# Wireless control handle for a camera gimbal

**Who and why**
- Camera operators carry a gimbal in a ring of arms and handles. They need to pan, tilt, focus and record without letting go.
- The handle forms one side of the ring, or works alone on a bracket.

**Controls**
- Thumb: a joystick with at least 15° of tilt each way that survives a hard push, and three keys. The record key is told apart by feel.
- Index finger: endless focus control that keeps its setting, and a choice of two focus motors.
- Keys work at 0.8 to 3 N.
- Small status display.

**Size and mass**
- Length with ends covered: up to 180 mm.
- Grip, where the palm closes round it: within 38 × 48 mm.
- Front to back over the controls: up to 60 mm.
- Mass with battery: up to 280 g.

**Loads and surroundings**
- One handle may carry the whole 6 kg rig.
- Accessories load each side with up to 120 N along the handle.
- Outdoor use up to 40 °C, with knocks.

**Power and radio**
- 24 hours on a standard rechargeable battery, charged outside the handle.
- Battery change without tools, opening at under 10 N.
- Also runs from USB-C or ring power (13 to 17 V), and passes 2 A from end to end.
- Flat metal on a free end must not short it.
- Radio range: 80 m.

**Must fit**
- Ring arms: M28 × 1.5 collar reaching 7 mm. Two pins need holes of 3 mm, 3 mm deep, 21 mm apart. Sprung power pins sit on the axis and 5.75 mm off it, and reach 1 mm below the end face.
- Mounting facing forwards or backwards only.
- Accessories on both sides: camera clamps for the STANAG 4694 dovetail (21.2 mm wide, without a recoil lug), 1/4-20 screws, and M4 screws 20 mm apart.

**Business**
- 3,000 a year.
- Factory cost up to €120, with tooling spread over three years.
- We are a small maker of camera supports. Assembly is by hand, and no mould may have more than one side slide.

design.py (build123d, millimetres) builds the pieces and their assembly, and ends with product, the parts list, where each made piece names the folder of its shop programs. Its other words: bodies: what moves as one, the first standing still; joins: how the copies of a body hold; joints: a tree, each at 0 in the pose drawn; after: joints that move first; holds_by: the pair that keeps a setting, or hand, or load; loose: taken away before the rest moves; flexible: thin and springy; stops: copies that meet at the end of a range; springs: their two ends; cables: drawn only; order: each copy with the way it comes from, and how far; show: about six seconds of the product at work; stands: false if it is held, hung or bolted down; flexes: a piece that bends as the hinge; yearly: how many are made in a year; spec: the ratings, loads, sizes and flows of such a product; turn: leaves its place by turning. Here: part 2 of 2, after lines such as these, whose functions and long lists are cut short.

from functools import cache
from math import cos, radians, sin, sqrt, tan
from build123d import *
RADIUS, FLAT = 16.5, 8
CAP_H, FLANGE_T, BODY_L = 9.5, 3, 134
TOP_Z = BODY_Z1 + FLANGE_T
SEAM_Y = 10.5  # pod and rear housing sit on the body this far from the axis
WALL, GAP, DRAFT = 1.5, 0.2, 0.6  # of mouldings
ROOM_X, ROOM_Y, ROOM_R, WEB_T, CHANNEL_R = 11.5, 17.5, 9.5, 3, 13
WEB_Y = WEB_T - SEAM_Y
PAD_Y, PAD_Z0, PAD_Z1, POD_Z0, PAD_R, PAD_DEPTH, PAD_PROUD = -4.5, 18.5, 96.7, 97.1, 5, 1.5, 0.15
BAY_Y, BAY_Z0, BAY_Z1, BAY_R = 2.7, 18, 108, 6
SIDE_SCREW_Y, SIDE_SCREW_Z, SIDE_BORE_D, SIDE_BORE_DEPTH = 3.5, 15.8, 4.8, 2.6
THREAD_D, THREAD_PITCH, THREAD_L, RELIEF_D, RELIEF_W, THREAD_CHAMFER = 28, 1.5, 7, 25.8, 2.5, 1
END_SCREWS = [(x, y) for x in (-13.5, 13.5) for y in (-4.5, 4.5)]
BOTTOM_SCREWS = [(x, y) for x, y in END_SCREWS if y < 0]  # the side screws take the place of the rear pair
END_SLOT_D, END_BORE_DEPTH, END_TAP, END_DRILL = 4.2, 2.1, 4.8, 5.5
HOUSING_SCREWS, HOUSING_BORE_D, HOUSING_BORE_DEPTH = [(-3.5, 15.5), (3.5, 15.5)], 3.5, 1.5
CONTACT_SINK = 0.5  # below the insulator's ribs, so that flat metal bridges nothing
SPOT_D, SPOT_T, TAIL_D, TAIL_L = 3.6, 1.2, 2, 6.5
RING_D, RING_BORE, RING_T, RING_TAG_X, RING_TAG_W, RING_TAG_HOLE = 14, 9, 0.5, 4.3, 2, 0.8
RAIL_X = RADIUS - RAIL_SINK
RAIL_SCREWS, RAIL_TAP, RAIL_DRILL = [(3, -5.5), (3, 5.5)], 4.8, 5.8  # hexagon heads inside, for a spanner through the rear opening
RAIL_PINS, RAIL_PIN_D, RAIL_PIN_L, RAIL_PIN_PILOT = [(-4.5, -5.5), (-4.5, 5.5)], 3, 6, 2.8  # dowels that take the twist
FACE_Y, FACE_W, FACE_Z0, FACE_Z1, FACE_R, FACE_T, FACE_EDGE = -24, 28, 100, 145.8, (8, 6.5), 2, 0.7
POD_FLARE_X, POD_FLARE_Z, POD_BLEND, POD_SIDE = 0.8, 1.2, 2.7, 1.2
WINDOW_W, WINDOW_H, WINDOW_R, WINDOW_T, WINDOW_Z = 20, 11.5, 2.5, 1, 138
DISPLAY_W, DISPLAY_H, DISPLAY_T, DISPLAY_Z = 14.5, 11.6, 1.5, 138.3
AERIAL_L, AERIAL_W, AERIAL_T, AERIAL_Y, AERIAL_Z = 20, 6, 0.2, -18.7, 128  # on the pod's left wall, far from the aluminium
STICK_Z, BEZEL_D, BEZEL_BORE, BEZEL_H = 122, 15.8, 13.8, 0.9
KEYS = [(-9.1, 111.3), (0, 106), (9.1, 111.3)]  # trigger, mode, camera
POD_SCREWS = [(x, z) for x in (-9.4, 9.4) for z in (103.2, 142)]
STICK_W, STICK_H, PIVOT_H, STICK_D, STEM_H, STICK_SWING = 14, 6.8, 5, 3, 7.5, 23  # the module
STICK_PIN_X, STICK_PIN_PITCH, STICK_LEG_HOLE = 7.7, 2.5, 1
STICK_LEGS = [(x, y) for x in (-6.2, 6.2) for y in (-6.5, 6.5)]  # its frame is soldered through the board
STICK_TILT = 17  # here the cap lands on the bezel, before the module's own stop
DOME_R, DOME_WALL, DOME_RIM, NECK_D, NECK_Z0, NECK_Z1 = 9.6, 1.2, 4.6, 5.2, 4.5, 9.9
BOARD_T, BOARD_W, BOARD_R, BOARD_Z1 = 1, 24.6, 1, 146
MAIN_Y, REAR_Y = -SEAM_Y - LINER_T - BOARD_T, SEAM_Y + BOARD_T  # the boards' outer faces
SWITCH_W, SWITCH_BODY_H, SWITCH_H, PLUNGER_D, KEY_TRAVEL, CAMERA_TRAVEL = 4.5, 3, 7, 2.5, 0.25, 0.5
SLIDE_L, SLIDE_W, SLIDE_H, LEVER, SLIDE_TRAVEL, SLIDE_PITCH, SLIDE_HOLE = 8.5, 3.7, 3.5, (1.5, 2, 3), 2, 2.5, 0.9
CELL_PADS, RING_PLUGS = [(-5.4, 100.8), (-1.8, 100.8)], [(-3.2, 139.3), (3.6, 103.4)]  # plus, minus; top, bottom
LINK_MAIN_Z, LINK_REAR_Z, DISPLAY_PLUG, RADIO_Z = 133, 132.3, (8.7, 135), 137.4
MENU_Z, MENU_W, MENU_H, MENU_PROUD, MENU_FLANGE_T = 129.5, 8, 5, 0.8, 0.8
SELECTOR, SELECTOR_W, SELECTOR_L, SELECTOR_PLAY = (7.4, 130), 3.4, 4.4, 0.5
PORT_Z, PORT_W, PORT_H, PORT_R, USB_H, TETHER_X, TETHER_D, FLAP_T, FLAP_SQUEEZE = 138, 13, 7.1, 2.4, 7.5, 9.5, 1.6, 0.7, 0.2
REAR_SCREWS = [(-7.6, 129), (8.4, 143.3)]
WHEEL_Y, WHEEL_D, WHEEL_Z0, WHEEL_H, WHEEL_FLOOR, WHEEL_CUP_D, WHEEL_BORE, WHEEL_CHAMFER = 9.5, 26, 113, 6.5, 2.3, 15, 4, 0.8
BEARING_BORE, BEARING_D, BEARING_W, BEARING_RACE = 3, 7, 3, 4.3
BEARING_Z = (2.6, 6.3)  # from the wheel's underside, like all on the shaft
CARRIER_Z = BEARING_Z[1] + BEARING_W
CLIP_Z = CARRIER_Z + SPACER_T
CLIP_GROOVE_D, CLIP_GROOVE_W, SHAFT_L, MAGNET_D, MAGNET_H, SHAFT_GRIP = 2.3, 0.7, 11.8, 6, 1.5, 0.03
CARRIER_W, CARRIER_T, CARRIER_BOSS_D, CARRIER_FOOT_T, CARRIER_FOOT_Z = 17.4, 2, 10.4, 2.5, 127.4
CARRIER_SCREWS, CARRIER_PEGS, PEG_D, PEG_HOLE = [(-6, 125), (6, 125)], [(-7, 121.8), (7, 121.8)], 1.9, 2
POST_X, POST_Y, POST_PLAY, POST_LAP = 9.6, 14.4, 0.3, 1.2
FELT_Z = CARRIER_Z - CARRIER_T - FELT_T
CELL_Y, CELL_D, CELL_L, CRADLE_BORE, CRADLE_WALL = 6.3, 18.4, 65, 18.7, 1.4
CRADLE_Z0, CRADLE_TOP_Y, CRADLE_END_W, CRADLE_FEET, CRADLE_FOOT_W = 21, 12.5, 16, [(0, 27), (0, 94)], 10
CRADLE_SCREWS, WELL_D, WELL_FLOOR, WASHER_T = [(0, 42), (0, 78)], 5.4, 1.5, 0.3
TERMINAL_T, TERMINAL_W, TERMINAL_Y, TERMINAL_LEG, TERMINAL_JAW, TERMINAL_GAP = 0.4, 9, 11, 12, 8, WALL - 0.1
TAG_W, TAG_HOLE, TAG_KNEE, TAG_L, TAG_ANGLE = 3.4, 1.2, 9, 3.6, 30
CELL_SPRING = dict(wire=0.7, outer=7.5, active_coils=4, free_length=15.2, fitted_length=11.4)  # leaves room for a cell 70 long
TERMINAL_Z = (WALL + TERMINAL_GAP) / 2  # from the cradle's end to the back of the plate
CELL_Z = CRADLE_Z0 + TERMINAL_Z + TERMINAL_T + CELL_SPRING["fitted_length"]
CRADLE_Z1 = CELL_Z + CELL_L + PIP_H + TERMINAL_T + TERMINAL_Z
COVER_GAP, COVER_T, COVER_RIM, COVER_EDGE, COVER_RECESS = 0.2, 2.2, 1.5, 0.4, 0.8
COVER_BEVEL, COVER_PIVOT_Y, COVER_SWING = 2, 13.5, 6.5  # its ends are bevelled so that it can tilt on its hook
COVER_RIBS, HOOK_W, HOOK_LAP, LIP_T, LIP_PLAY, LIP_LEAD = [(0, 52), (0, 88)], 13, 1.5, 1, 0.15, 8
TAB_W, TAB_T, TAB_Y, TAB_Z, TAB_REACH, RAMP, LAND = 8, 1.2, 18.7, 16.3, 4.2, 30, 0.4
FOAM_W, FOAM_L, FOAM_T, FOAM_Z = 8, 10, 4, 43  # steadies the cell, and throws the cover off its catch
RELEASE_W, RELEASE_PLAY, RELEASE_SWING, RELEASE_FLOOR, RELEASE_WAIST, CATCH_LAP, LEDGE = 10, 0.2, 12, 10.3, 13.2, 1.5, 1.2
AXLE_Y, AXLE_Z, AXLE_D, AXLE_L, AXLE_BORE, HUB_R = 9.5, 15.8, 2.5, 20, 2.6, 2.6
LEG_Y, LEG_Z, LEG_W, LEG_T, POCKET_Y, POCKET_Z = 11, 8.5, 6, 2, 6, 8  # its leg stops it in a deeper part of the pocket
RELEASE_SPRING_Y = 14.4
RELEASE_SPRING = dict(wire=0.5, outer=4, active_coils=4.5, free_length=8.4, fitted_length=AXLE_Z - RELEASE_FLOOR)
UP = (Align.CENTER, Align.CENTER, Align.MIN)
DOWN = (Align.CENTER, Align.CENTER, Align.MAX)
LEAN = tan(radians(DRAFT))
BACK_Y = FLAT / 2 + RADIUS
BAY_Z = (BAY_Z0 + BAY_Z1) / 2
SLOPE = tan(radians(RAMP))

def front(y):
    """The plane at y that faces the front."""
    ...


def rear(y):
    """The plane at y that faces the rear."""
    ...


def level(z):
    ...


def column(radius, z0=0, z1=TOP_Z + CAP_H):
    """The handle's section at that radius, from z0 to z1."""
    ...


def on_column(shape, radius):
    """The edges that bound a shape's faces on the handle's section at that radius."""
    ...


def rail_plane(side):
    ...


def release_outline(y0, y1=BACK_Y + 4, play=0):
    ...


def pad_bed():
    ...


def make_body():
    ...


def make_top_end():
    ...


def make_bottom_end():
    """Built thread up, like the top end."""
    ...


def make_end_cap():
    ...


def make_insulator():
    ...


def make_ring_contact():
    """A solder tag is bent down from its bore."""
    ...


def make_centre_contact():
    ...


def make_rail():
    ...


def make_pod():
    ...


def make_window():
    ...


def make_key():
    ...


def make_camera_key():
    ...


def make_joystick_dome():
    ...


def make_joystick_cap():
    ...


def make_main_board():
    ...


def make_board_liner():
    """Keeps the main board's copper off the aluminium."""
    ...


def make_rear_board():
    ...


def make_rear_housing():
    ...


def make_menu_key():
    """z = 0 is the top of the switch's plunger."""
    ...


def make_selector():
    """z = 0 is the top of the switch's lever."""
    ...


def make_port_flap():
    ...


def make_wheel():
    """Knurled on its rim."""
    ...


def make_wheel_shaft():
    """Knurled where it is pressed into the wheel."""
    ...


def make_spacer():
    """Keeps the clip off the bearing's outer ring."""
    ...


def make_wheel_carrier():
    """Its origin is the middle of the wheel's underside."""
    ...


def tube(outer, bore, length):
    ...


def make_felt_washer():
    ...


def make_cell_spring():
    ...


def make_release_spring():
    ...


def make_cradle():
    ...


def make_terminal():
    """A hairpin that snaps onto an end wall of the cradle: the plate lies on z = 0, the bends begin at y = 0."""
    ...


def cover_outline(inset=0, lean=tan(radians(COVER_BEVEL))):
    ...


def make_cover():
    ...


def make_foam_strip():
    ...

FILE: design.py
def make_cover_pad():
    with BuildPart() as pad:
        add(column(RADIUS + PAD_PROUD))
        add(cover_outline(COVER_RIM, -LEAN), mode=Mode.INTERSECT)
        fillet(on_column(pad.part, RADIUS + PAD_PROUD), PAD_PROUD)
        with BuildSketch(rear(BACK_Y - 2)), Locations((0, BAY_Z)):  # the ridge that the fingers lie round
            SlotOverall(78, 15, rotation=90)
        extrude(amount=3, taper=50)
        add(column(RADIUS - COVER_RECESS), mode=Mode.SUBTRACT)
    return pad.part


def make_front_pad():
    with BuildPart() as pad:
        add(pad_bed())
        add(column(RADIUS + PAD_PROUD), mode=Mode.INTERSECT)
    return pad.part

def make_release():
    swing, ledge = radians(RELEASE_SWING), BACK_Y + LEDGE
    sole = lambda y: AXLE_Z - (AXLE_Z - RELEASE_FLOOR) / cos(swing) + (y - AXLE_Y) * tan(swing)  # lands flat on the pocket's floor
    face, lip, crest, groove, top = BACK_Y - GAP, TAB_Y + 0.1, TAB_Z + CATCH_LAP, TAB_Z - LAND, AXLE_Z + HUB_R
    with BuildPart() as release:
        with BuildSketch(level(RELEASE_WAIST)):
            add(release_outline(AXLE_Y - HUB_R))
        extrude(amount=2 * HUB_R + 1, both=True, taper=DRAFT)
        with BuildSketch(Plane.YZ):  # sole, ledge for a fingertip, catch with its ramp, and a groove for the cover's tab
            Polygon((POCKET_Y, RELEASE_WAIST), (LEG_Y - LEG_T, sole(LEG_Y)), (LEG_Y, sole(LEG_Y)), (ledge, sole(ledge)), (ledge, sole(ledge) + 1), (face + 0.1, sole(ledge) + 1.3),
                    (face, crest - (face - lip - LAND) * SLOPE), (lip + LAND, crest), (lip, crest), (lip, groove), (lip - 2 * LAND, groove),
                    (lip - 2 * LAND - (top - groove) / SLOPE, top), (POCKET_Y, top), align=None)
        extrude(amount=RELEASE_W, both=True, mode=Mode.INTERSECT)
        with Locations((0, LEG_Y, LEG_Z)):
            Box(LEG_W, LEG_T, sole(LEG_Y) - LEG_Z, align=(Align.CENTER, Align.MAX, Align.MIN))
        with BuildSketch(Plane.YX.offset(-AXLE_Z)), Locations((RELEASE_SPRING_Y, 0)):  # flared, so that it can rock round its spring
            Circle(RELEASE_SPRING["outer"] / 2 + RELEASE_PLAY)
        extrude(amount=AXLE_Z - RELEASE_FLOOR, taper=2 - RELEASE_SWING, mode=Mode.SUBTRACT)
        with Locations(Plane.YZ), Locations((AXLE_Y, AXLE_Z)):
            Hole(AXLE_BORE / 2)
    return release.part


# Bought parts
def make_cap_screw(d, length, head_d, key):
    with BuildPart() as screw:
        Cylinder(head_d / 2, d, align=UP)
        chamfer(screw.edges().sort_by(Axis.Z)[-1], d / 12)
        Cylinder(d / 2, length, align=DOWN)
        with BuildSketch(level(d)):
            RegularPolygon(key / 2, 6, major_radius=False)
        extrude(amount=-0.55 * d, mode=Mode.SUBTRACT)
    return screw.part


def make_pan_screw(d, length, head_d, head_h):
    with BuildPart() as screw:
        Cylinder(head_d / 2, head_h, align=UP)
        fillet(screw.edges().sort_by(Axis.Z)[-1], head_h / 2)
        Cylinder(d / 2, length, align=DOWN)
        with Locations(level(head_h)), PolarLocations(0, 2, 0, 180):
            Box(d, d / 4, head_h, mode=Mode.SUBTRACT)
    return screw.part


def make_hex_screw(d, length, flats, head_h):
    with BuildPart() as screw:
        with BuildSketch():
            RegularPolygon(flats / 2, 6, major_radius=False)
        extrude(amount=head_h)
        Cylinder(d / 2, length, align=DOWN)
    return screw.part


def make_dowel(d, length):
    with BuildPart() as dowel:
        Cylinder(d / 2, length, align=UP)
        chamfer(dowel.edges().filter_by(GeomType.CIRCLE), d / 10)
    return dowel.part


def make_cell():
    with BuildPart() as cell:
        Cylinder(CELL_D / 2, CELL_L - 1.2, align=UP)
        chamfer(cell.edges().filter_by(GeomType.CIRCLE), 0.4)
        Cylinder(6.6 / 2, CELL_L, align=UP)
    return cell.part


def make_clip():
    with BuildPart() as clip:
        add(tube(6, CLIP_GROOVE_D, 0.6))
        Box(1.95, 6, 2, align=(Align.CENTER, Align.MIN, Align.CENTER), mode=Mode.SUBTRACT)
    return clip.part


def make_display():
    with BuildPart() as display:
        Box(DISPLAY_W, DISPLAY_H, DISPLAY_T, align=DOWN)
    return display.part


def make_aerial():
    with BuildPart() as aerial:
        Box(AERIAL_L, AERIAL_W, AERIAL_T, align=UP)
    return aerial.part


def make_switch():
    with BuildPart() as switch:
        Box(SWITCH_W, SWITCH_W, SWITCH_BODY_H, align=UP)
        with GridLocations(5.2, 3.2, 2, 2):
            Box(1.2, 0.6, 0.3, align=UP)
        with Locations(level(SWITCH_BODY_H)):
            Hole(PLUNGER_D / 2 + 0.05, 1.5)
    return switch.part


def make_plunger():
    with BuildPart() as plunger:
        Cylinder(PLUNGER_D / 2, SWITCH_H - SWITCH_BODY_H + 0.8, align=DOWN)
    return plunger.part


def make_slide_switch():
    with BuildPart() as switch:
        Box(SLIDE_W, SLIDE_L, SLIDE_H, align=UP)
        with Locations(level(SLIDE_H)):
            Box(LEVER[0] + 0.2, LEVER[1] + SLIDE_TRAVEL + 0.2, 2, mode=Mode.SUBTRACT)
        with GridLocations(0, SLIDE_PITCH, 1, 3):
            Box(0.4, 0.6, 3.2, align=DOWN)
    return switch.part


def make_slide_lever():
    with BuildPart() as lever:
        Box(LEVER[0], LEVER[1], LEVER[2] + 0.95, align=DOWN)
    return lever.part


def make_joystick():
    """Its origin is the pivot."""
    with BuildPart() as module:
        with Locations(level(-PIVOT_H)):
            Box(STICK_W, STICK_W, STICK_H, align=UP)
            with GridLocations(2 * STICK_PIN_X, STICK_PIN_PITCH, 2, 3):
                Box(1.6, 0.8, 0.3, align=UP)
            with Locations(*STICK_LEGS):
                Box(0.7, 0.4, BOARD_T + 1, align=DOWN)
        Sphere(2.55, mode=Mode.SUBTRACT)
        mouth = STICK_D / 2 / cos(radians(STICK_SWING))
        Cone(mouth, mouth + 3 * tan(radians(STICK_SWING)), 3, align=UP, mode=Mode.SUBTRACT)
    return module.part


def make_joystick_stem():
    with BuildPart() as stem:
        Sphere(2.5)
        Cylinder(STICK_D / 2, STEM_H, align=UP)
        with Locations(level(NECK_Z0)):
            Cylinder(2, 0.8, align=DOWN)
    return stem.part


def make_usb_socket():
    with BuildPart() as socket:
        with BuildSketch():
            SlotOverall(8.94, 3.16)
        extrude(amount=USB_H)
        with BuildSketch(level(USB_H)):
            SlotOverall(8.34, 2.56)  # USB Type-C mouth
            Rectangle(6.7, 0.7, mode=Mode.SUBTRACT)
        extrude(amount=-6.2, mode=Mode.SUBTRACT)
    return socket.part


def at(plane, x=0, y=0, z=0):
    return plane.location * Pos(x, y, z)


TOP = Location((0, 0, TOP_Z))
BOTTOM = Location((0, 0, CAP_H), (0, 180, 0))
ENDS = (TOP, BOTTOM)

CONTACTS = [end * Pos(0, 0, THREAD_L - CONTACT_SINK) for end in ENDS]
RAILS = [rail_plane(side).location for side in (1, -1)]
MAIN, REAR = front(MAIN_Y), rear(REAR_Y)  # the boards' faces
PIVOT = at(MAIN, 0, STICK_Z, PIVOT_H)
SWITCHES = [at(MAIN, x, z) * Rot(0, 0, 90 if x else 0) for x, z in KEYS] + [at(REAR, 0, MENU_Z)]
PLUNGERS = [place * Pos(0, 0, SWITCH_H) for place in SWITCHES]
LEVER_TOP = at(REAR, SELECTOR[0], SELECTOR[1] + SLIDE_TRAVEL / 2, SLIDE_H + LEVER[2])
FLARE = POD_FLARE_X / (-SEAM_Y - FACE_Y)
AERIAL = Plane((POD_SIDE - FACE_W / 2 - FLARE * (AERIAL_Y - FACE_Y), AERIAL_Y, AERIAL_Z), x_dir=(0, 0, 1), z_dir=(1, FLARE, 0))
WHEEL = Plane((0, WHEEL_Y, WHEEL_Z0))
TERMINALS = [Location((0, TERMINAL_Y, CRADLE_Z0 + TERMINAL_Z)), Location((0, TERMINAL_Y, CRADLE_Z1 - TERMINAL_Z), (0, 180, 0))]

if __name__ == "__main__":
    rail, cap, key, terminal, switch, plunger = make_rail(), make_end_cap(), make_key(), make_terminal(), make_switch(), make_plunger()
    insulator, ring, centre = make_insulator(), make_ring_contact(), make_centre_contact()
    inner, outer = tube(BEARING_RACE, BEARING_BORE, BEARING_W), tube(BEARING_D, BEARING_RACE + 0.1, BEARING_W)
    m25, m2 = make_cap_screw(2.5, 8, 4.5, 2), make_cap_screw(2, 5, 3.8, 1.5)
    m3, pan, washer, dowel = make_hex_screw(3, 8, 5.5, 2), make_pan_screw(2, 5, 4, 1.6), tube(5, 2.2, WASHER_T), make_dowel(RAIL_PIN_D, RAIL_PIN_L)
    long_tapping, short_tapping = make_pan_screw(1.7, 10, 3.2, 1.4), make_pan_screw(1.7, 5, 3.2, 1.4)
    assembly = Compound(children=[
        Location() * make_body(),  # Body-1
        TOP * make_top_end(),  # Top end-1
        BOTTOM * make_bottom_end(),  # Bottom end-1
        *[end * cap for end in ENDS],  # End cap
        *[end * Pos(0, 0, THREAD_L) * insulator for end in ENDS],  # Insulator
        *[place * ring for place in CONTACTS],  # Ring contact
        *[place * centre for place in CONTACTS],  # Centre contact
        *[place * rail for place in RAILS],  # Rail
        *[place * Pos(x, y, -RAIL_PIN_L / 2) * dowel for place in RAILS for x, y in RAIL_PINS],  # Rail pin
        Location() * make_front_pad(),  # Front pad-1
        Location() * make_pod(),  # Pod-1
        at(front(FACE_Y), 0, WINDOW_Z, -WINDOW_T - 0.1) * make_window(),  # Window-1
        at(front(FACE_Y), 0, DISPLAY_Z, -FACE_T) * make_display(),  # Display-1
        at(AERIAL) * make_aerial(),  # Aerial-1
        at(MAIN, z=-BOARD_T) * make_main_board(),  # Main board-1
        at(front(-SEAM_Y)) * make_board_liner(),  # Board liner-1
        PIVOT * make_joystick(),  # Joystick-1
        PIVOT * make_joystick_stem(),  # Joystick stem-1
        PIVOT * make_joystick_dome(),  # Joystick dome-1
        PIVOT * Pos(0, 0, NECK_Z1) * make_joystick_cap(),  # Joystick cap-1
        *[SWITCHES[k] * switch for k in (0, 1, 3)],  # Key switch
        *[PLUNGERS[k] * plunger for k in (0, 1, 3)],  # Key plunger
        SWITCHES[2] * switch,  # Camera switch-1
        PLUNGERS[2] * plunger,  # Camera plunger-1
        *[place * key for place in PLUNGERS[:2]],  # Key
        PLUNGERS[2] * make_camera_key(),  # Camera key-1
        PLUNGERS[3] * make_menu_key(),  # Menu key-1
        Location() * make_rear_housing(),  # Rear housing-1
        at(REAR, z=-BOARD_T) * make_rear_board(),  # Rear board-1
        at(REAR, 0, PORT_Z) * make_usb_socket(),  # USB socket-1
        at(REAR, *SELECTOR) * make_slide_switch(),  # Slide switch-1
        LEVER_TOP * make_slide_lever(),  # Slide lever-1
        LEVER_TOP * make_selector(),  # Selector-1
        Location() * make_port_flap(),  # Port flap-1
        at(WHEEL) * make_wheel(),  # Focus wheel-1
        at(WHEEL) * make_wheel_shaft(),  # Wheel shaft-1
        at(WHEEL) * make_wheel_carrier(),  # Wheel carrier-1
        at(WHEEL, z=FELT_Z) * make_felt_washer(),  # Felt washer-1
        *[at(WHEEL, z=z) * inner for z in BEARING_Z],  # Bearing inner ring
        *[at(WHEEL, z=z) * outer for z in BEARING_Z],  # Bearing outer ring
        at(WHEEL, z=CARRIER_Z) * make_spacer(),  # Spacer-1
        at(WHEEL, z=CLIP_Z + 0.05) * make_clip(),  # E-clip-1
        at(WHEEL, z=SHAFT_L - MAGNET_H) * tube(MAGNET_D, BEARING_BORE, MAGNET_H),  # Magnet-1
        Location() * make_cradle(),  # Cradle-1
        *[place * terminal for place in TERMINALS],  # Terminal
        Location((0, CELL_Y, CELL_Z - CELL_SPRING["fitted_length"])) * make_cell_spring(),  # Cell spring-1
        Location((0, CELL_Y - (CRADLE_BORE - CELL_D) / 2, CELL_Z)) * make_cell(),  # Cell-1
        Location() * make_cover(),  # Battery cover-1
        Location() * make_cover_pad(),  # Cover pad-1
        at(front(BACK_Y - COVER_T), 0, FOAM_Z) * make_foam_strip(),  # Foam strip-1
        Location() * make_release(),  # Release-1
        at(Plane.YZ, AXLE_Y, AXLE_Z, -AXLE_L / 2) * make_dowel(AXLE_D, AXLE_L),  # Release pin-1
        Location((0, RELEASE_SPRING_Y, RELEASE_FLOOR)) * make_release_spring(),  # Release spring-1
        *[place * Pos(x, y, ROOM_X - RAIL_X) * Rot(180, 0, 0) * m3 for place in RAILS for x, y in RAIL_SCREWS],  # Rail screw
        *[Location((side * (RADIUS - SIDE_BORE_DEPTH), SIDE_SCREW_Y, SIDE_SCREW_Z), (0, side * 90, 0)) * m25 for side in (1, -1)],  # Side screw
        *[end * Pos(x, y, -END_BORE_DEPTH) * m2 for end, screws in zip(ENDS, (END_SCREWS, BOTTOM_SCREWS)) for x, y in screws],  # End screw
        *[TOP * Pos(x, y, -HOUSING_BORE_DEPTH) * short_tapping for x, y in HOUSING_SCREWS],  # Housing screw
        *[at(REAR, x, z, -BOARD_T) * Rot(180, 0, 0) * short_tapping for x, z in REAR_SCREWS],  # Board screw
        *[at(rear(WEB_Y), x, z) * long_tapping for x, z in POD_SCREWS],  # Pod screw
        *[at(rear(WEB_Y), x, z, CARRIER_FOOT_T) * pan for x, z in CARRIER_SCREWS],  # Carrier screw
        *[at(rear(WEB_Y), x, z, WELL_FLOOR) * washer for x, z in CRADLE_SCREWS],  # Cradle washer
        *[at(rear(WEB_Y), x, z, WELL_FLOOR + WASHER_T) * pan for x, z in CRADLE_SCREWS],  # Cradle screw
    ])


def made(name, material, finish):
    return {name: {"folder": name.lower().replace(" ", "_"), "material": material, "finish": finish}}


def copies(name, count):
    return [f"{name}-{k + 1}" for k in range(count)]


def put(names, way=None, travel=30):
    return {"put": [names] if isinstance(names, str) else names, **({"from": way, "travel": travel} if way else {})}


def wire(d, colour, *points):
    """A lead that runs smoothly through these points."""
    ways = [Vector(b) - Vector(a) for a, b in zip(points[:1] + points, points[1:] + points[-1:])]
    return {"d": d, "finish": f"{colour} plastic", "through": [["handle", list(p), list(w.normalized())] for p, w in zip(points, ways)]}


ANODISED, PLASTIC, RUBBER, SCREW = "#2c2c2f anodised aluminium", "#262628 plastic", "#2a2d33 rubber", "blackened steel"
ABOVE, BELOW, FRONT, BEHIND = [0, 0, 1], [0, 0, -1], [0, -1, 0], [0, 1, 0]
TAIL_TOP, TAIL_BOTTOM = [(place * Pos(0, 0, -TAIL_L)).position.Z for place in CONTACTS]
RING_X = RING_TAG_X - 1.5 * RING_T
TOP_LOOP = [(6.5, 3), (1, 7.5), (-6, 5), (-6.5, -1.5)]  # the top end's leads lie in one turn under it
(TOP_X, TOP_PLUG_Z), (BOTTOM_X, BOTTOM_PLUG_Z) = RING_PLUGS
MAIN_BACK = MAIN_Y + BOARD_T
FLAP_ROOT_X = PORT_W / 2 + 1
FLAP_ROOT_Y = FLAT / 2 + sqrt((RADIUS + FLAP_T) ** 2 - FLAP_ROOT_X ** 2)
TAG_Y, TAG_OUT = TERMINAL_Y - TAG_KNEE - TAG_L / 2 * cos(radians(TAG_ANGLE)), TERMINAL_T + TAG_L / 2 * sin(radians(TAG_ANGLE))
JOYSTICK = {"bought": "thumb joystick module 14 x 14, two 10k tracks, spring centred, 23 degrees each way, four frame legs", "material": "pa6", "finish": "black plastic"}
KEY_SWITCH = {"bought": "tactile switch 4.5 x 4.5 x 7, surface mount, 1.8 N", "material": "pa6", "finish": "black plastic"}
CAMERA_SWITCH = {**KEY_SWITCH, "bought": "two-stage tactile switch 4.5 x 4.5 x 7, surface mount, 1 N and 2.4 N"}
SLIDE_SWITCH = {"bought": "upright changeover slide switch 8.5 x 3.7 x 3.5, two detents 2 mm apart"}

product = {
    "name": "Wireless gimbal control handle",
    "yearly": 3000,
    "pieces": {
        **made("Body", "aluminium 6061-T6", ANODISED),
        **made("Top end", "aluminium 6061-T6", ANODISED),
        **made("Bottom end", "aluminium 6061-T6", ANODISED),
        **made("Rail", "aluminium 6061-T6", ANODISED),
        **made("Focus wheel", "aluminium 6061-T6", ANODISED),
        **made("Camera key", "aluminium 6061-T6", ANODISED),
        **made("Wheel shaft", "stainless steel 303", "stainless steel"),
        **made("Spacer", "stainless steel 303", "stainless steel"),
        **made("Ring contact", "brass C260", "gold"),
        **made("Centre contact", "brass C360", "gold"),
        **made("Pod", "PC-ABS", PLASTIC),
        **made("Rear housing", "PC-ABS", PLASTIC),
        **made("Battery cover", "PC-ABS", PLASTIC),
        **made("Cradle", "PC-ABS", PLASTIC),
        **made("Key", "PC-ABS", PLASTIC),
        **made("Menu key", "PC-ABS", PLASTIC),
        **made("Selector", "PC-ABS", PLASTIC),
        **made("Joystick dome", "PC-ABS", PLASTIC),
        **made("Joystick cap", "PC-ABS", "#343436 plastic"),
        **made("Wheel carrier", "PBT-GF30", PLASTIC),
        **made("Insulator", "PA6", PLASTIC),
        **made("Release", "acetal (POM)", PLASTIC),
        **made("Window", "PC", "dark grey clear"),
        **made("Board liner", "PC", PLASTIC),
        **made("End cap", "silicone", "#303134 rubber"),
        **made("Port flap", "silicone", RUBBER),
        **made("Front pad", "rubber EPDM", RUBBER),
        **made("Cover pad", "rubber EPDM", RUBBER),
        **made("Felt washer", "felt", "grey felt"),
        **made("Foam strip", "foam", "black foam"),
        **made("Cell spring", "spring steel", "nickel"),
        **made("Release spring", "stainless steel 304", "stainless steel"),
        **made("Main board", "FR4", "FR4"),
        **made("Rear board", "FR4", "FR4"),
        "Terminal": {"folder": "terminal", "material": "brass C260", "finish": "nickel", "flexible": True},
        "Joystick": {**JOYSTICK, "grams": 1.8},
        "Joystick stem": {**JOYSTICK, "grams": 0.2},
        "Key switch": KEY_SWITCH,
        "Key plunger": KEY_SWITCH,
        "Camera switch": CAMERA_SWITCH,
        "Camera plunger": CAMERA_SWITCH,
        "Slide switch": {**SLIDE_SWITCH, "material": "zinc steel", "finish": "zinc steel", "grams": 0.24},
        "Slide lever": {**SLIDE_SWITCH, "material": "pom", "finish": "black plastic", "grams": 0.04},
        "USB socket": {"bought": "USB-C socket, upright, 16 pins, 7.5 high", "material": "stainless steel", "finish": "stainless steel", "grams": 0.6},
        "Display": {"bought": "OLED display 0.49 inch, 64 x 32, I2C, 3.3 V 10 mA", "material": "glass", "finish": "#5a5658 plastic", "grams": 0.6},  # its tail carries its capacitors and a four-way plug
        "Aerial": {"bought": "flexible 2.4 GHz aerial 20 x 6, self-adhesive, with coaxial lead and U.FL plug", "material": "pet", "finish": "black plastic", "grams": 0.05},
        "Magnet": {"bought": "ring magnet 6 x 3 x 1.5, magnetised across, neodymium", "material": "steel", "finish": "nickel", "grams": 0.25},
        "Cell": {"bought": "CELL 18650"},
        "Bearing inner ring": {"bought": "BEARING 683"},
        "Bearing outer ring": {"bought": "BEARING 683"},
        "E-clip": {"bought": "DIN6799 2.3"},
        "Rail pin": {"bought": "ISO2338 3x6"},
        "Release pin": {"bought": "ISO2338 2.5x20"},
        "Rail screw": {"bought": "ISO4017 M3x8"},
        "Side screw": {"bought": "ISO4762 M2.5x8", "finish": SCREW},
        "End screw": {"bought": "ISO4762 M2x5", "finish": SCREW},
        "Carrier screw": {"bought": "ISO7045 M2x5"},
        "Cradle screw": {"bought": "ISO7045 M2x5"},
        "Cradle washer": {"bought": "ISO7089 M2"},
        "Pod screw": {"bought": "TAPPING 1.7x10"},
        "Board screw": {"bought": "TAPPING 1.7x5"},
        "Housing screw": {"bought": "TAPPING 1.7x5"},
    },
    "bodies": {
        "handle": ["Body-1"],
        "stick": ["Joystick stem-1", "Joystick dome-1", "Joystick cap-1"],
        "trigger key": ["Key plunger-1", "Key-1"],
        "mode key": ["Key plunger-2", "Key-2"],
        "camera key": ["Camera plunger-1", "Camera key-1"],
        "menu key": ["Key plunger-3", "Menu key-1"],
        "selector": ["Slide lever-1", "Selector-1"],
        "wheel": ["Focus wheel-1", "Wheel shaft-1", "Spacer-1", "E-clip-1", "Magnet-1", *copies("Bearing inner ring", 2)],
        "top cap": ["End cap-1"],
        "bottom cap": ["End cap-2"],
        "flap": ["Port flap-1"],
        "release": ["Release-1"],
        "cover": ["Battery cover-1", "Cover pad-1", "Foam strip-1"],
    },
    # screws that bear on metal go in with thread locker; those of carrier and cradle have a dry nylon patch instead, and take 0.08 Nm
    "joins": [
        ["Insulator-1", "Top end-1", "glue"], ["Insulator-2", "Bottom end-1", "glue"],
        *[[f"{contact}-{k}", f"Insulator-{k}", "glue"] for contact in ("Ring contact", "Centre contact") for k in (1, 2)],
        *[[pin, f"Rail-{k // 2 + 1}", "press"] for k, pin in enumerate(copies("Rail pin", 4))],
        ["Aerial-1", "Pod-1", "glue"], ["Foam strip-1", "Battery cover-1", "glue"],
        ["Front pad-1", "Body-1", "glue"], ["Cover pad-1", "Battery cover-1", "glue"], ["Window-1", "Pod-1", "glue"], ["Display-1", "Pod-1", "glue"],
        *[[part, "Main board-1", "solder"] for part in ("Joystick-1", "Key switch-1", "Key switch-2", "Camera switch-1")],
        *[[part, "Rear board-1", "solder"] for part in ("Key switch-3", "Slide switch-1", "USB socket-1")],
        # keys, selector and dome are pressed on by their crush ribs
        ["Key-1", "Key plunger-1", "press"], ["Key-2", "Key plunger-2", "press"], ["Camera key-1", "Camera plunger-1", "glue"],
        ["Menu key-1", "Key plunger-3", "press"], ["Selector-1", "Slide lever-1", "press"], ["Port flap-1", "Rear housing-1", "snap"],
        ["Joystick dome-1", "Joystick stem-1", "press"], ["Joystick cap-1", "Joystick dome-1", "glue"],
        ["Wheel shaft-1", "Focus wheel-1", "press"], ["Magnet-1", "Wheel shaft-1", "glue"], ["Felt washer-1", "Wheel carrier-1", "glue"],
        # the bearings are bonded with retaining compound, between shoulder, web and clip
        *[[ring, "Wheel shaft-1", "glue"] for ring in copies("Bearing inner ring", 2)],
        *[[ring, "Wheel carrier-1", "glue"] for ring in copies("Bearing outer ring", 2)],
        ["E-clip-1", "Wheel shaft-1", "snap"],
        ["Terminal-1", "Cradle-1", "snap"], ["Terminal-2", "Cradle-1", "snap"], ["Cell spring-1", "Terminal-1", "solder"],
    ],

    "joints": [
        {"name": "stick", "type": "ball", "on": "handle", "moves": "stick", "at": list(PIVOT.position), "axis": FRONT,
         "range": {"tilt": [-STICK_TILT, STICK_TILT], "lean": [-STICK_TILT, STICK_TILT]}},
        *[{"name": name, "type": "slide", "on": "handle", "moves": name, "at": list(place.position), "axis": axis, "range": [0, travel]}
          for name, place, axis, travel in zip(("trigger key", "mode key", "camera key", "menu key"), PLUNGERS, (BEHIND, BEHIND, BEHIND, FRONT), (KEY_TRAVEL, KEY_TRAVEL, CAMERA_TRAVEL, KEY_TRAVEL))],
        {"name": "selector", "type": "slide", "on": "handle", "moves": "selector", "at": list(LEVER_TOP.position), "axis": BELOW, "range": [0, SLIDE_TRAVEL]},
        {"name": "focus", "type": "hinge", "on": "handle", "moves": "wheel", "at": list(WHEEL.origin), "axis": ABOVE, "holds_by": ["Felt washer-1", "Focus wheel-1"]},
        *[{"name": name, "type": "slide", "on": "handle", "moves": name, "at": list(end.position), "axis": way, "range": [0, CAP_H], "loose": True}
          for name, end, way in zip(("top cap", "bottom cap"), ENDS, (ABOVE, BELOW))],
        {"name": "flap", "type": "hinge", "on": "handle", "moves": "flap", "at": [-FLAP_ROOT_X, FLAP_ROOT_Y, PORT_Z], "axis": ABOVE, "range": [0, 120], "flexes": "Port flap-1"},
        {"name": "release", "type": "hinge", "on": "handle", "moves": "release", "at": [0, AXLE_Y, AXLE_Z], "axis": [-1, 0, 0], "range": [0, RELEASE_SWING]},
        # the cover has no pin: it tilts on its hook, then slides off it and comes away
        {"name": "cover", "type": "hinge", "on": "handle", "moves": "cover", "at": [0, COVER_PIVOT_Y, BAY_Z1], "axis": [1, 0, 0], "range": [0, COVER_SWING],
         "after": {"release": RELEASE_SWING}, "holds_by": "hand"},
    ],
    "stops": [
        *[{"joint": "release", "at": angle, "between": ["Release-1", "Bottom end-1"]} for angle in (0, RELEASE_SWING)],
        *[{"joint": joint, "at": way * STICK_TILT, "between": ["Joystick cap-1", "Pod-1"]} for joint in ("stick.tilt", "stick.lean") for way in (-1, 1)],
        {"joint": "cover", "at": 0, "between": ["Battery cover-1", "Body-1"]},
    ],
    "springs": [{"copy": "Release spring-1", "from": ["handle", [0, RELEASE_SPRING_Y, RELEASE_FLOOR]], "to": ["release", [0, RELEASE_SPRING_Y, AXLE_Z]]}],
    # no lead passes the wheel: the upper ones lie above its carrier, the lower ones in the corners behind the cradle
    # the leads of top end, plus terminal, display and aerial have a loop, so that they are joined before their piece closes the way
    "cables": [
        # ring power: each end plugs into the main board, where a fuse joins them
        wire(0.7, "red", (0, 0, TAIL_TOP), (1, 0, 144), *[(x, y, 142.5) for x, y in TOP_LOOP], (TOP_X - 1, -6, 143), (TOP_X - 0.6, MAIN_BACK + 1, TOP_PLUG_Z + 2), (TOP_X - 0.6, MAIN_BACK, TOP_PLUG_Z)),
        wire(0.7, "black", (RING_X, 0, TAIL_TOP), (RING_X, -1.5, 144), *[(x, y, 141) for x, y in TOP_LOOP], (TOP_X + 0.6, -6, 142), (TOP_X + 0.6, MAIN_BACK + 1, TOP_PLUG_Z + 2), (TOP_X + 0.6, MAIN_BACK, TOP_PLUG_Z)),
        wire(0.7, "red", (0, 0, TAIL_BOTTOM), (1, -2, 18), (8, -5, 22), (8, -5, 94), (BOTTOM_X + 1, -6.5, 99), (BOTTOM_X + 0.6, MAIN_BACK, BOTTOM_PLUG_Z)),
        wire(0.7, "black", (-RING_X, 0, TAIL_BOTTOM), (-1, -3, 18), (2, -6, 20), (7, -6.3, 23), (7, -6.3, 94), (BOTTOM_X, -6.5, 99), (BOTTOM_X - 0.6, MAIN_BACK, BOTTOM_PLUG_Z)),
        # the cell, to the main board
        wire(0.8, "red", (0, TAG_Y, CRADLE_Z1 + TAG_OUT), (-3, -3, 104), (-9, -2.5, 101), (-10, -1, 93), (-10, -5.5, 92), (-6.5, -6.2, 99), (CELL_PADS[0][0], MAIN_BACK, CELL_PADS[0][1])),
        wire(0.8, "black", (0, TAG_Y, CRADLE_Z0 - TAG_OUT), (-4, -3, 19.3), (-8, -5, 22), (-8, -5, 94), (CELL_PADS[1][0], -6.5, 99), (CELL_PADS[1][0], MAIN_BACK, CELL_PADS[1][1])),
        # seven cores to the rear board, four to the display, and the aerial's lead
        wire(2, "grey", (0, MAIN_BACK, LINK_MAIN_Z), (0, -4, LINK_MAIN_Z), (0, 0, 138), (0, 4, LINK_REAR_Z), (0, SEAM_Y, LINK_REAR_Z)),
        wire(1.4, "grey", (DISPLAY_PLUG[0], MAIN_Y, DISPLAY_PLUG[1]), (DISPLAY_PLUG[0] - 1, -18, DISPLAY_PLUG[1]), (4, -18.5, 141), (-3, -18.5, 141), (-3, -18.5, DISPLAY_PLUG[1]), (3, FACE_Y + FACE_T + DISPLAY_T, DISPLAY_PLUG[1])),
        wire(0.8, "black", (0, MAIN_Y, RADIO_Z + 5), (2, -15, RADIO_Z + 5), (5.5, -15, RADIO_Z), (1, -15, RADIO_Z - 5), (-6, -15, RADIO_Z), (-11.5, -16, AERIAL_Z + 3), tuple(AERIAL.origin)),
    ],
    "order": [
        put("Body-1"),
        {"group": "pod", "steps": [
            put("Main board-1"),
            put(["Joystick-1", "Joystick stem-1"], FRONT), put(["Key switch-1", "Key plunger-1"], FRONT),
            put(["Key switch-2", "Key plunger-2"], FRONT), put(["Camera switch-1", "Camera plunger-1"], FRONT),
            put(["Key-1", "Key-2", "Camera key-1"], FRONT), put("Joystick dome-1", FRONT),
            {"group": "face", "steps": [put("Pod-1"), put("Window-1", FRONT), put("Display-1", BEHIND), {"put": ["Aerial-1"], "path": [[3, 0, 0], [0, 30, 0]]}]},
            put("@face", FRONT), put("Joystick cap-1", FRONT)]},
        put("Board liner-1", FRONT), put("@pod", FRONT), put(copies("Pod screw", 4), BEHIND, 40),
        {"group": "right rail", "steps": [put("Rail-1"), put(copies("Rail pin", 2), [-1, 0, 0])]},
        put("@right rail", [1, 0, 0], 10), {"put": copies("Rail screw", 4)[:2], "path": [[-8.2, 0, 0], [0, 30, 0]]},
        {"group": "left rail", "steps": [put("Rail-2"), put(copies("Rail pin", 4)[2:], [1, 0, 0])]},
        put("@left rail", [-1, 0, 0], 10), {"put": copies("Rail screw", 4)[2:], "path": [[8.2, 0, 0], [0, 30, 0]]},
        {"group": "wheel unit", "steps": [
            put("Wheel carrier-1"),
            put(["Bearing outer ring-1", "Bearing inner ring-1"], BELOW), put(["Bearing outer ring-2", "Bearing inner ring-2"], ABOVE), put("Felt washer-1", BELOW),
            {"group": "rotor", "steps": [put("Focus wheel-1"), put("Wheel shaft-1", BELOW)]},
            put("@rotor", BELOW), put("Spacer-1", ABOVE), put("E-clip-1", FRONT, 6), put("Magnet-1", ABOVE)]},
        put("@wheel unit", BEHIND, 40), put(copies("Carrier screw", 2), BEHIND, 40),
        {"group": "rear", "steps": [
            put("Rear board-1"),
            put(["Key switch-3", "Key plunger-3"], BEHIND), put(["Slide switch-1", "Slide lever-1"], BEHIND), put("USB socket-1", BEHIND),
            put(["Menu key-1", "Selector-1"], BEHIND), put("Rear housing-1", BEHIND), put(copies("Board screw", 2), FRONT)]},
        {"put": ["@rear"], "path": [[0, 0, POST_LAP + 0.5], [0, 30, 0]]},
        # the leads are soldered to the contacts' tails before each set is bonded into its end
        *[{"group": f"contacts {k}", "steps": [put(f"Insulator-{k}"), put([f"Ring contact-{k}", f"Centre contact-{k}"], way)]} for k, way in ((1, ABOVE), (2, BELOW))],
        {"group": "top", "steps": [put("Top end-1"), put("@contacts 1", ABOVE)]},
        put("@top", ABOVE), put(copies("End screw", 4) + copies("Housing screw", 2), ABOVE),
        {"group": "bottom", "steps": [put("Bottom end-1"), put("@contacts 2", BELOW), put("Release spring-1", ABOVE), put("Release-1", ABOVE), put("Release pin-1", [1, 0, 0])]},
        put("@bottom", BELOW), put(copies("End screw", 6)[4:], BELOW), put("Side screw-1", [1, 0, 0]), put("Side screw-2", [-1, 0, 0]),
        # spring and leads are soldered to the terminals before these meet the plastic
        {"group": "minus", "steps": [put("Terminal-1"), put("Cell spring-1", ABOVE, 10)]},
        {"group": "tray", "steps": [put("Cradle-1"), put("@minus", BEHIND), put("Terminal-2", BEHIND)]},
        put("@tray", BEHIND, 40), put(copies("Cradle washer", 2), BEHIND, 40), put(copies("Cradle screw", 2), BEHIND, 40),
        put("Front pad-1", FRONT), put("Port flap-1", BEHIND), put("Cell-1", BEHIND, 40),
        {"group": "door", "steps": [put("Battery cover-1"), put("Cover pad-1", BEHIND), put("Foam strip-1", FRONT)]},
        {"put": ["@door"], "turn": {"at": [0, COVER_PIVOT_Y, BAY_Z1], "axis": [1, 0, 0], "angle": COVER_SWING - 0.3}, "path": [[0, 0.2, -HOOK_LAP - 0.6], [0, 30, 0]]},
        put("End cap-1", ABOVE), put("End cap-2", BELOW),
    ],
    "show": [
        {"move": {"menu key": KEY_TRAVEL}, "seconds": 0.3},
        {"move": {"menu key": 0}, "light": True, "seconds": 0.3},
        {"move": {"stick.tilt": STICK_TILT}, "seconds": 0.5},
        {"move": {"stick.tilt": -STICK_TILT}, "seconds": 0.7},
        {"move": {"stick.tilt": 0, "stick.lean": STICK_TILT}, "seconds": 0.5},
        {"move": {"stick.lean": -STICK_TILT}, "seconds": 0.7},
        {"move": {"stick.lean": 0, "camera key": CAMERA_TRAVEL}, "seconds": 0.5},
        {"move": {"camera key": 0, "focus": 270}, "seconds": 1},
        {"move": {"release": RELEASE_SWING}, "seconds": 0.3},
        {"move": {"cover": COVER_SWING}, "seconds": 0.6},
        {"move": {"cover": 0}, "seconds": 0.5},
        {"move": {"release": 0}, "seconds": 0.2},
    ],
    "stands": False,  # it is held in the hand or screwed into a ring; on its cap it tips at 8 degrees
    "spec": {"volts": 3.6, "watts": 0.15, "run_hours": 40, "mates": [["Rail-1", "1/4-20"], ["Rail-2", "1/4-20"], ["Top end-1", "M28x1.5"], ["Bottom end-1", "M28x1.5"]],
             "loads": [{"on": "Top end-1", "newtons": 70, "way": ABOVE}, {"on": "Bottom end-1", "newtons": 70, "way": BELOW}, {"on": "Rail-1", "newtons": 150, "way": BELOW},
                       {"on": "Focus wheel-1", "newtons": 50, "way": FRONT}, {"on": "Rear housing-1", "newtons": 20, "way": BEHIND}]},
}
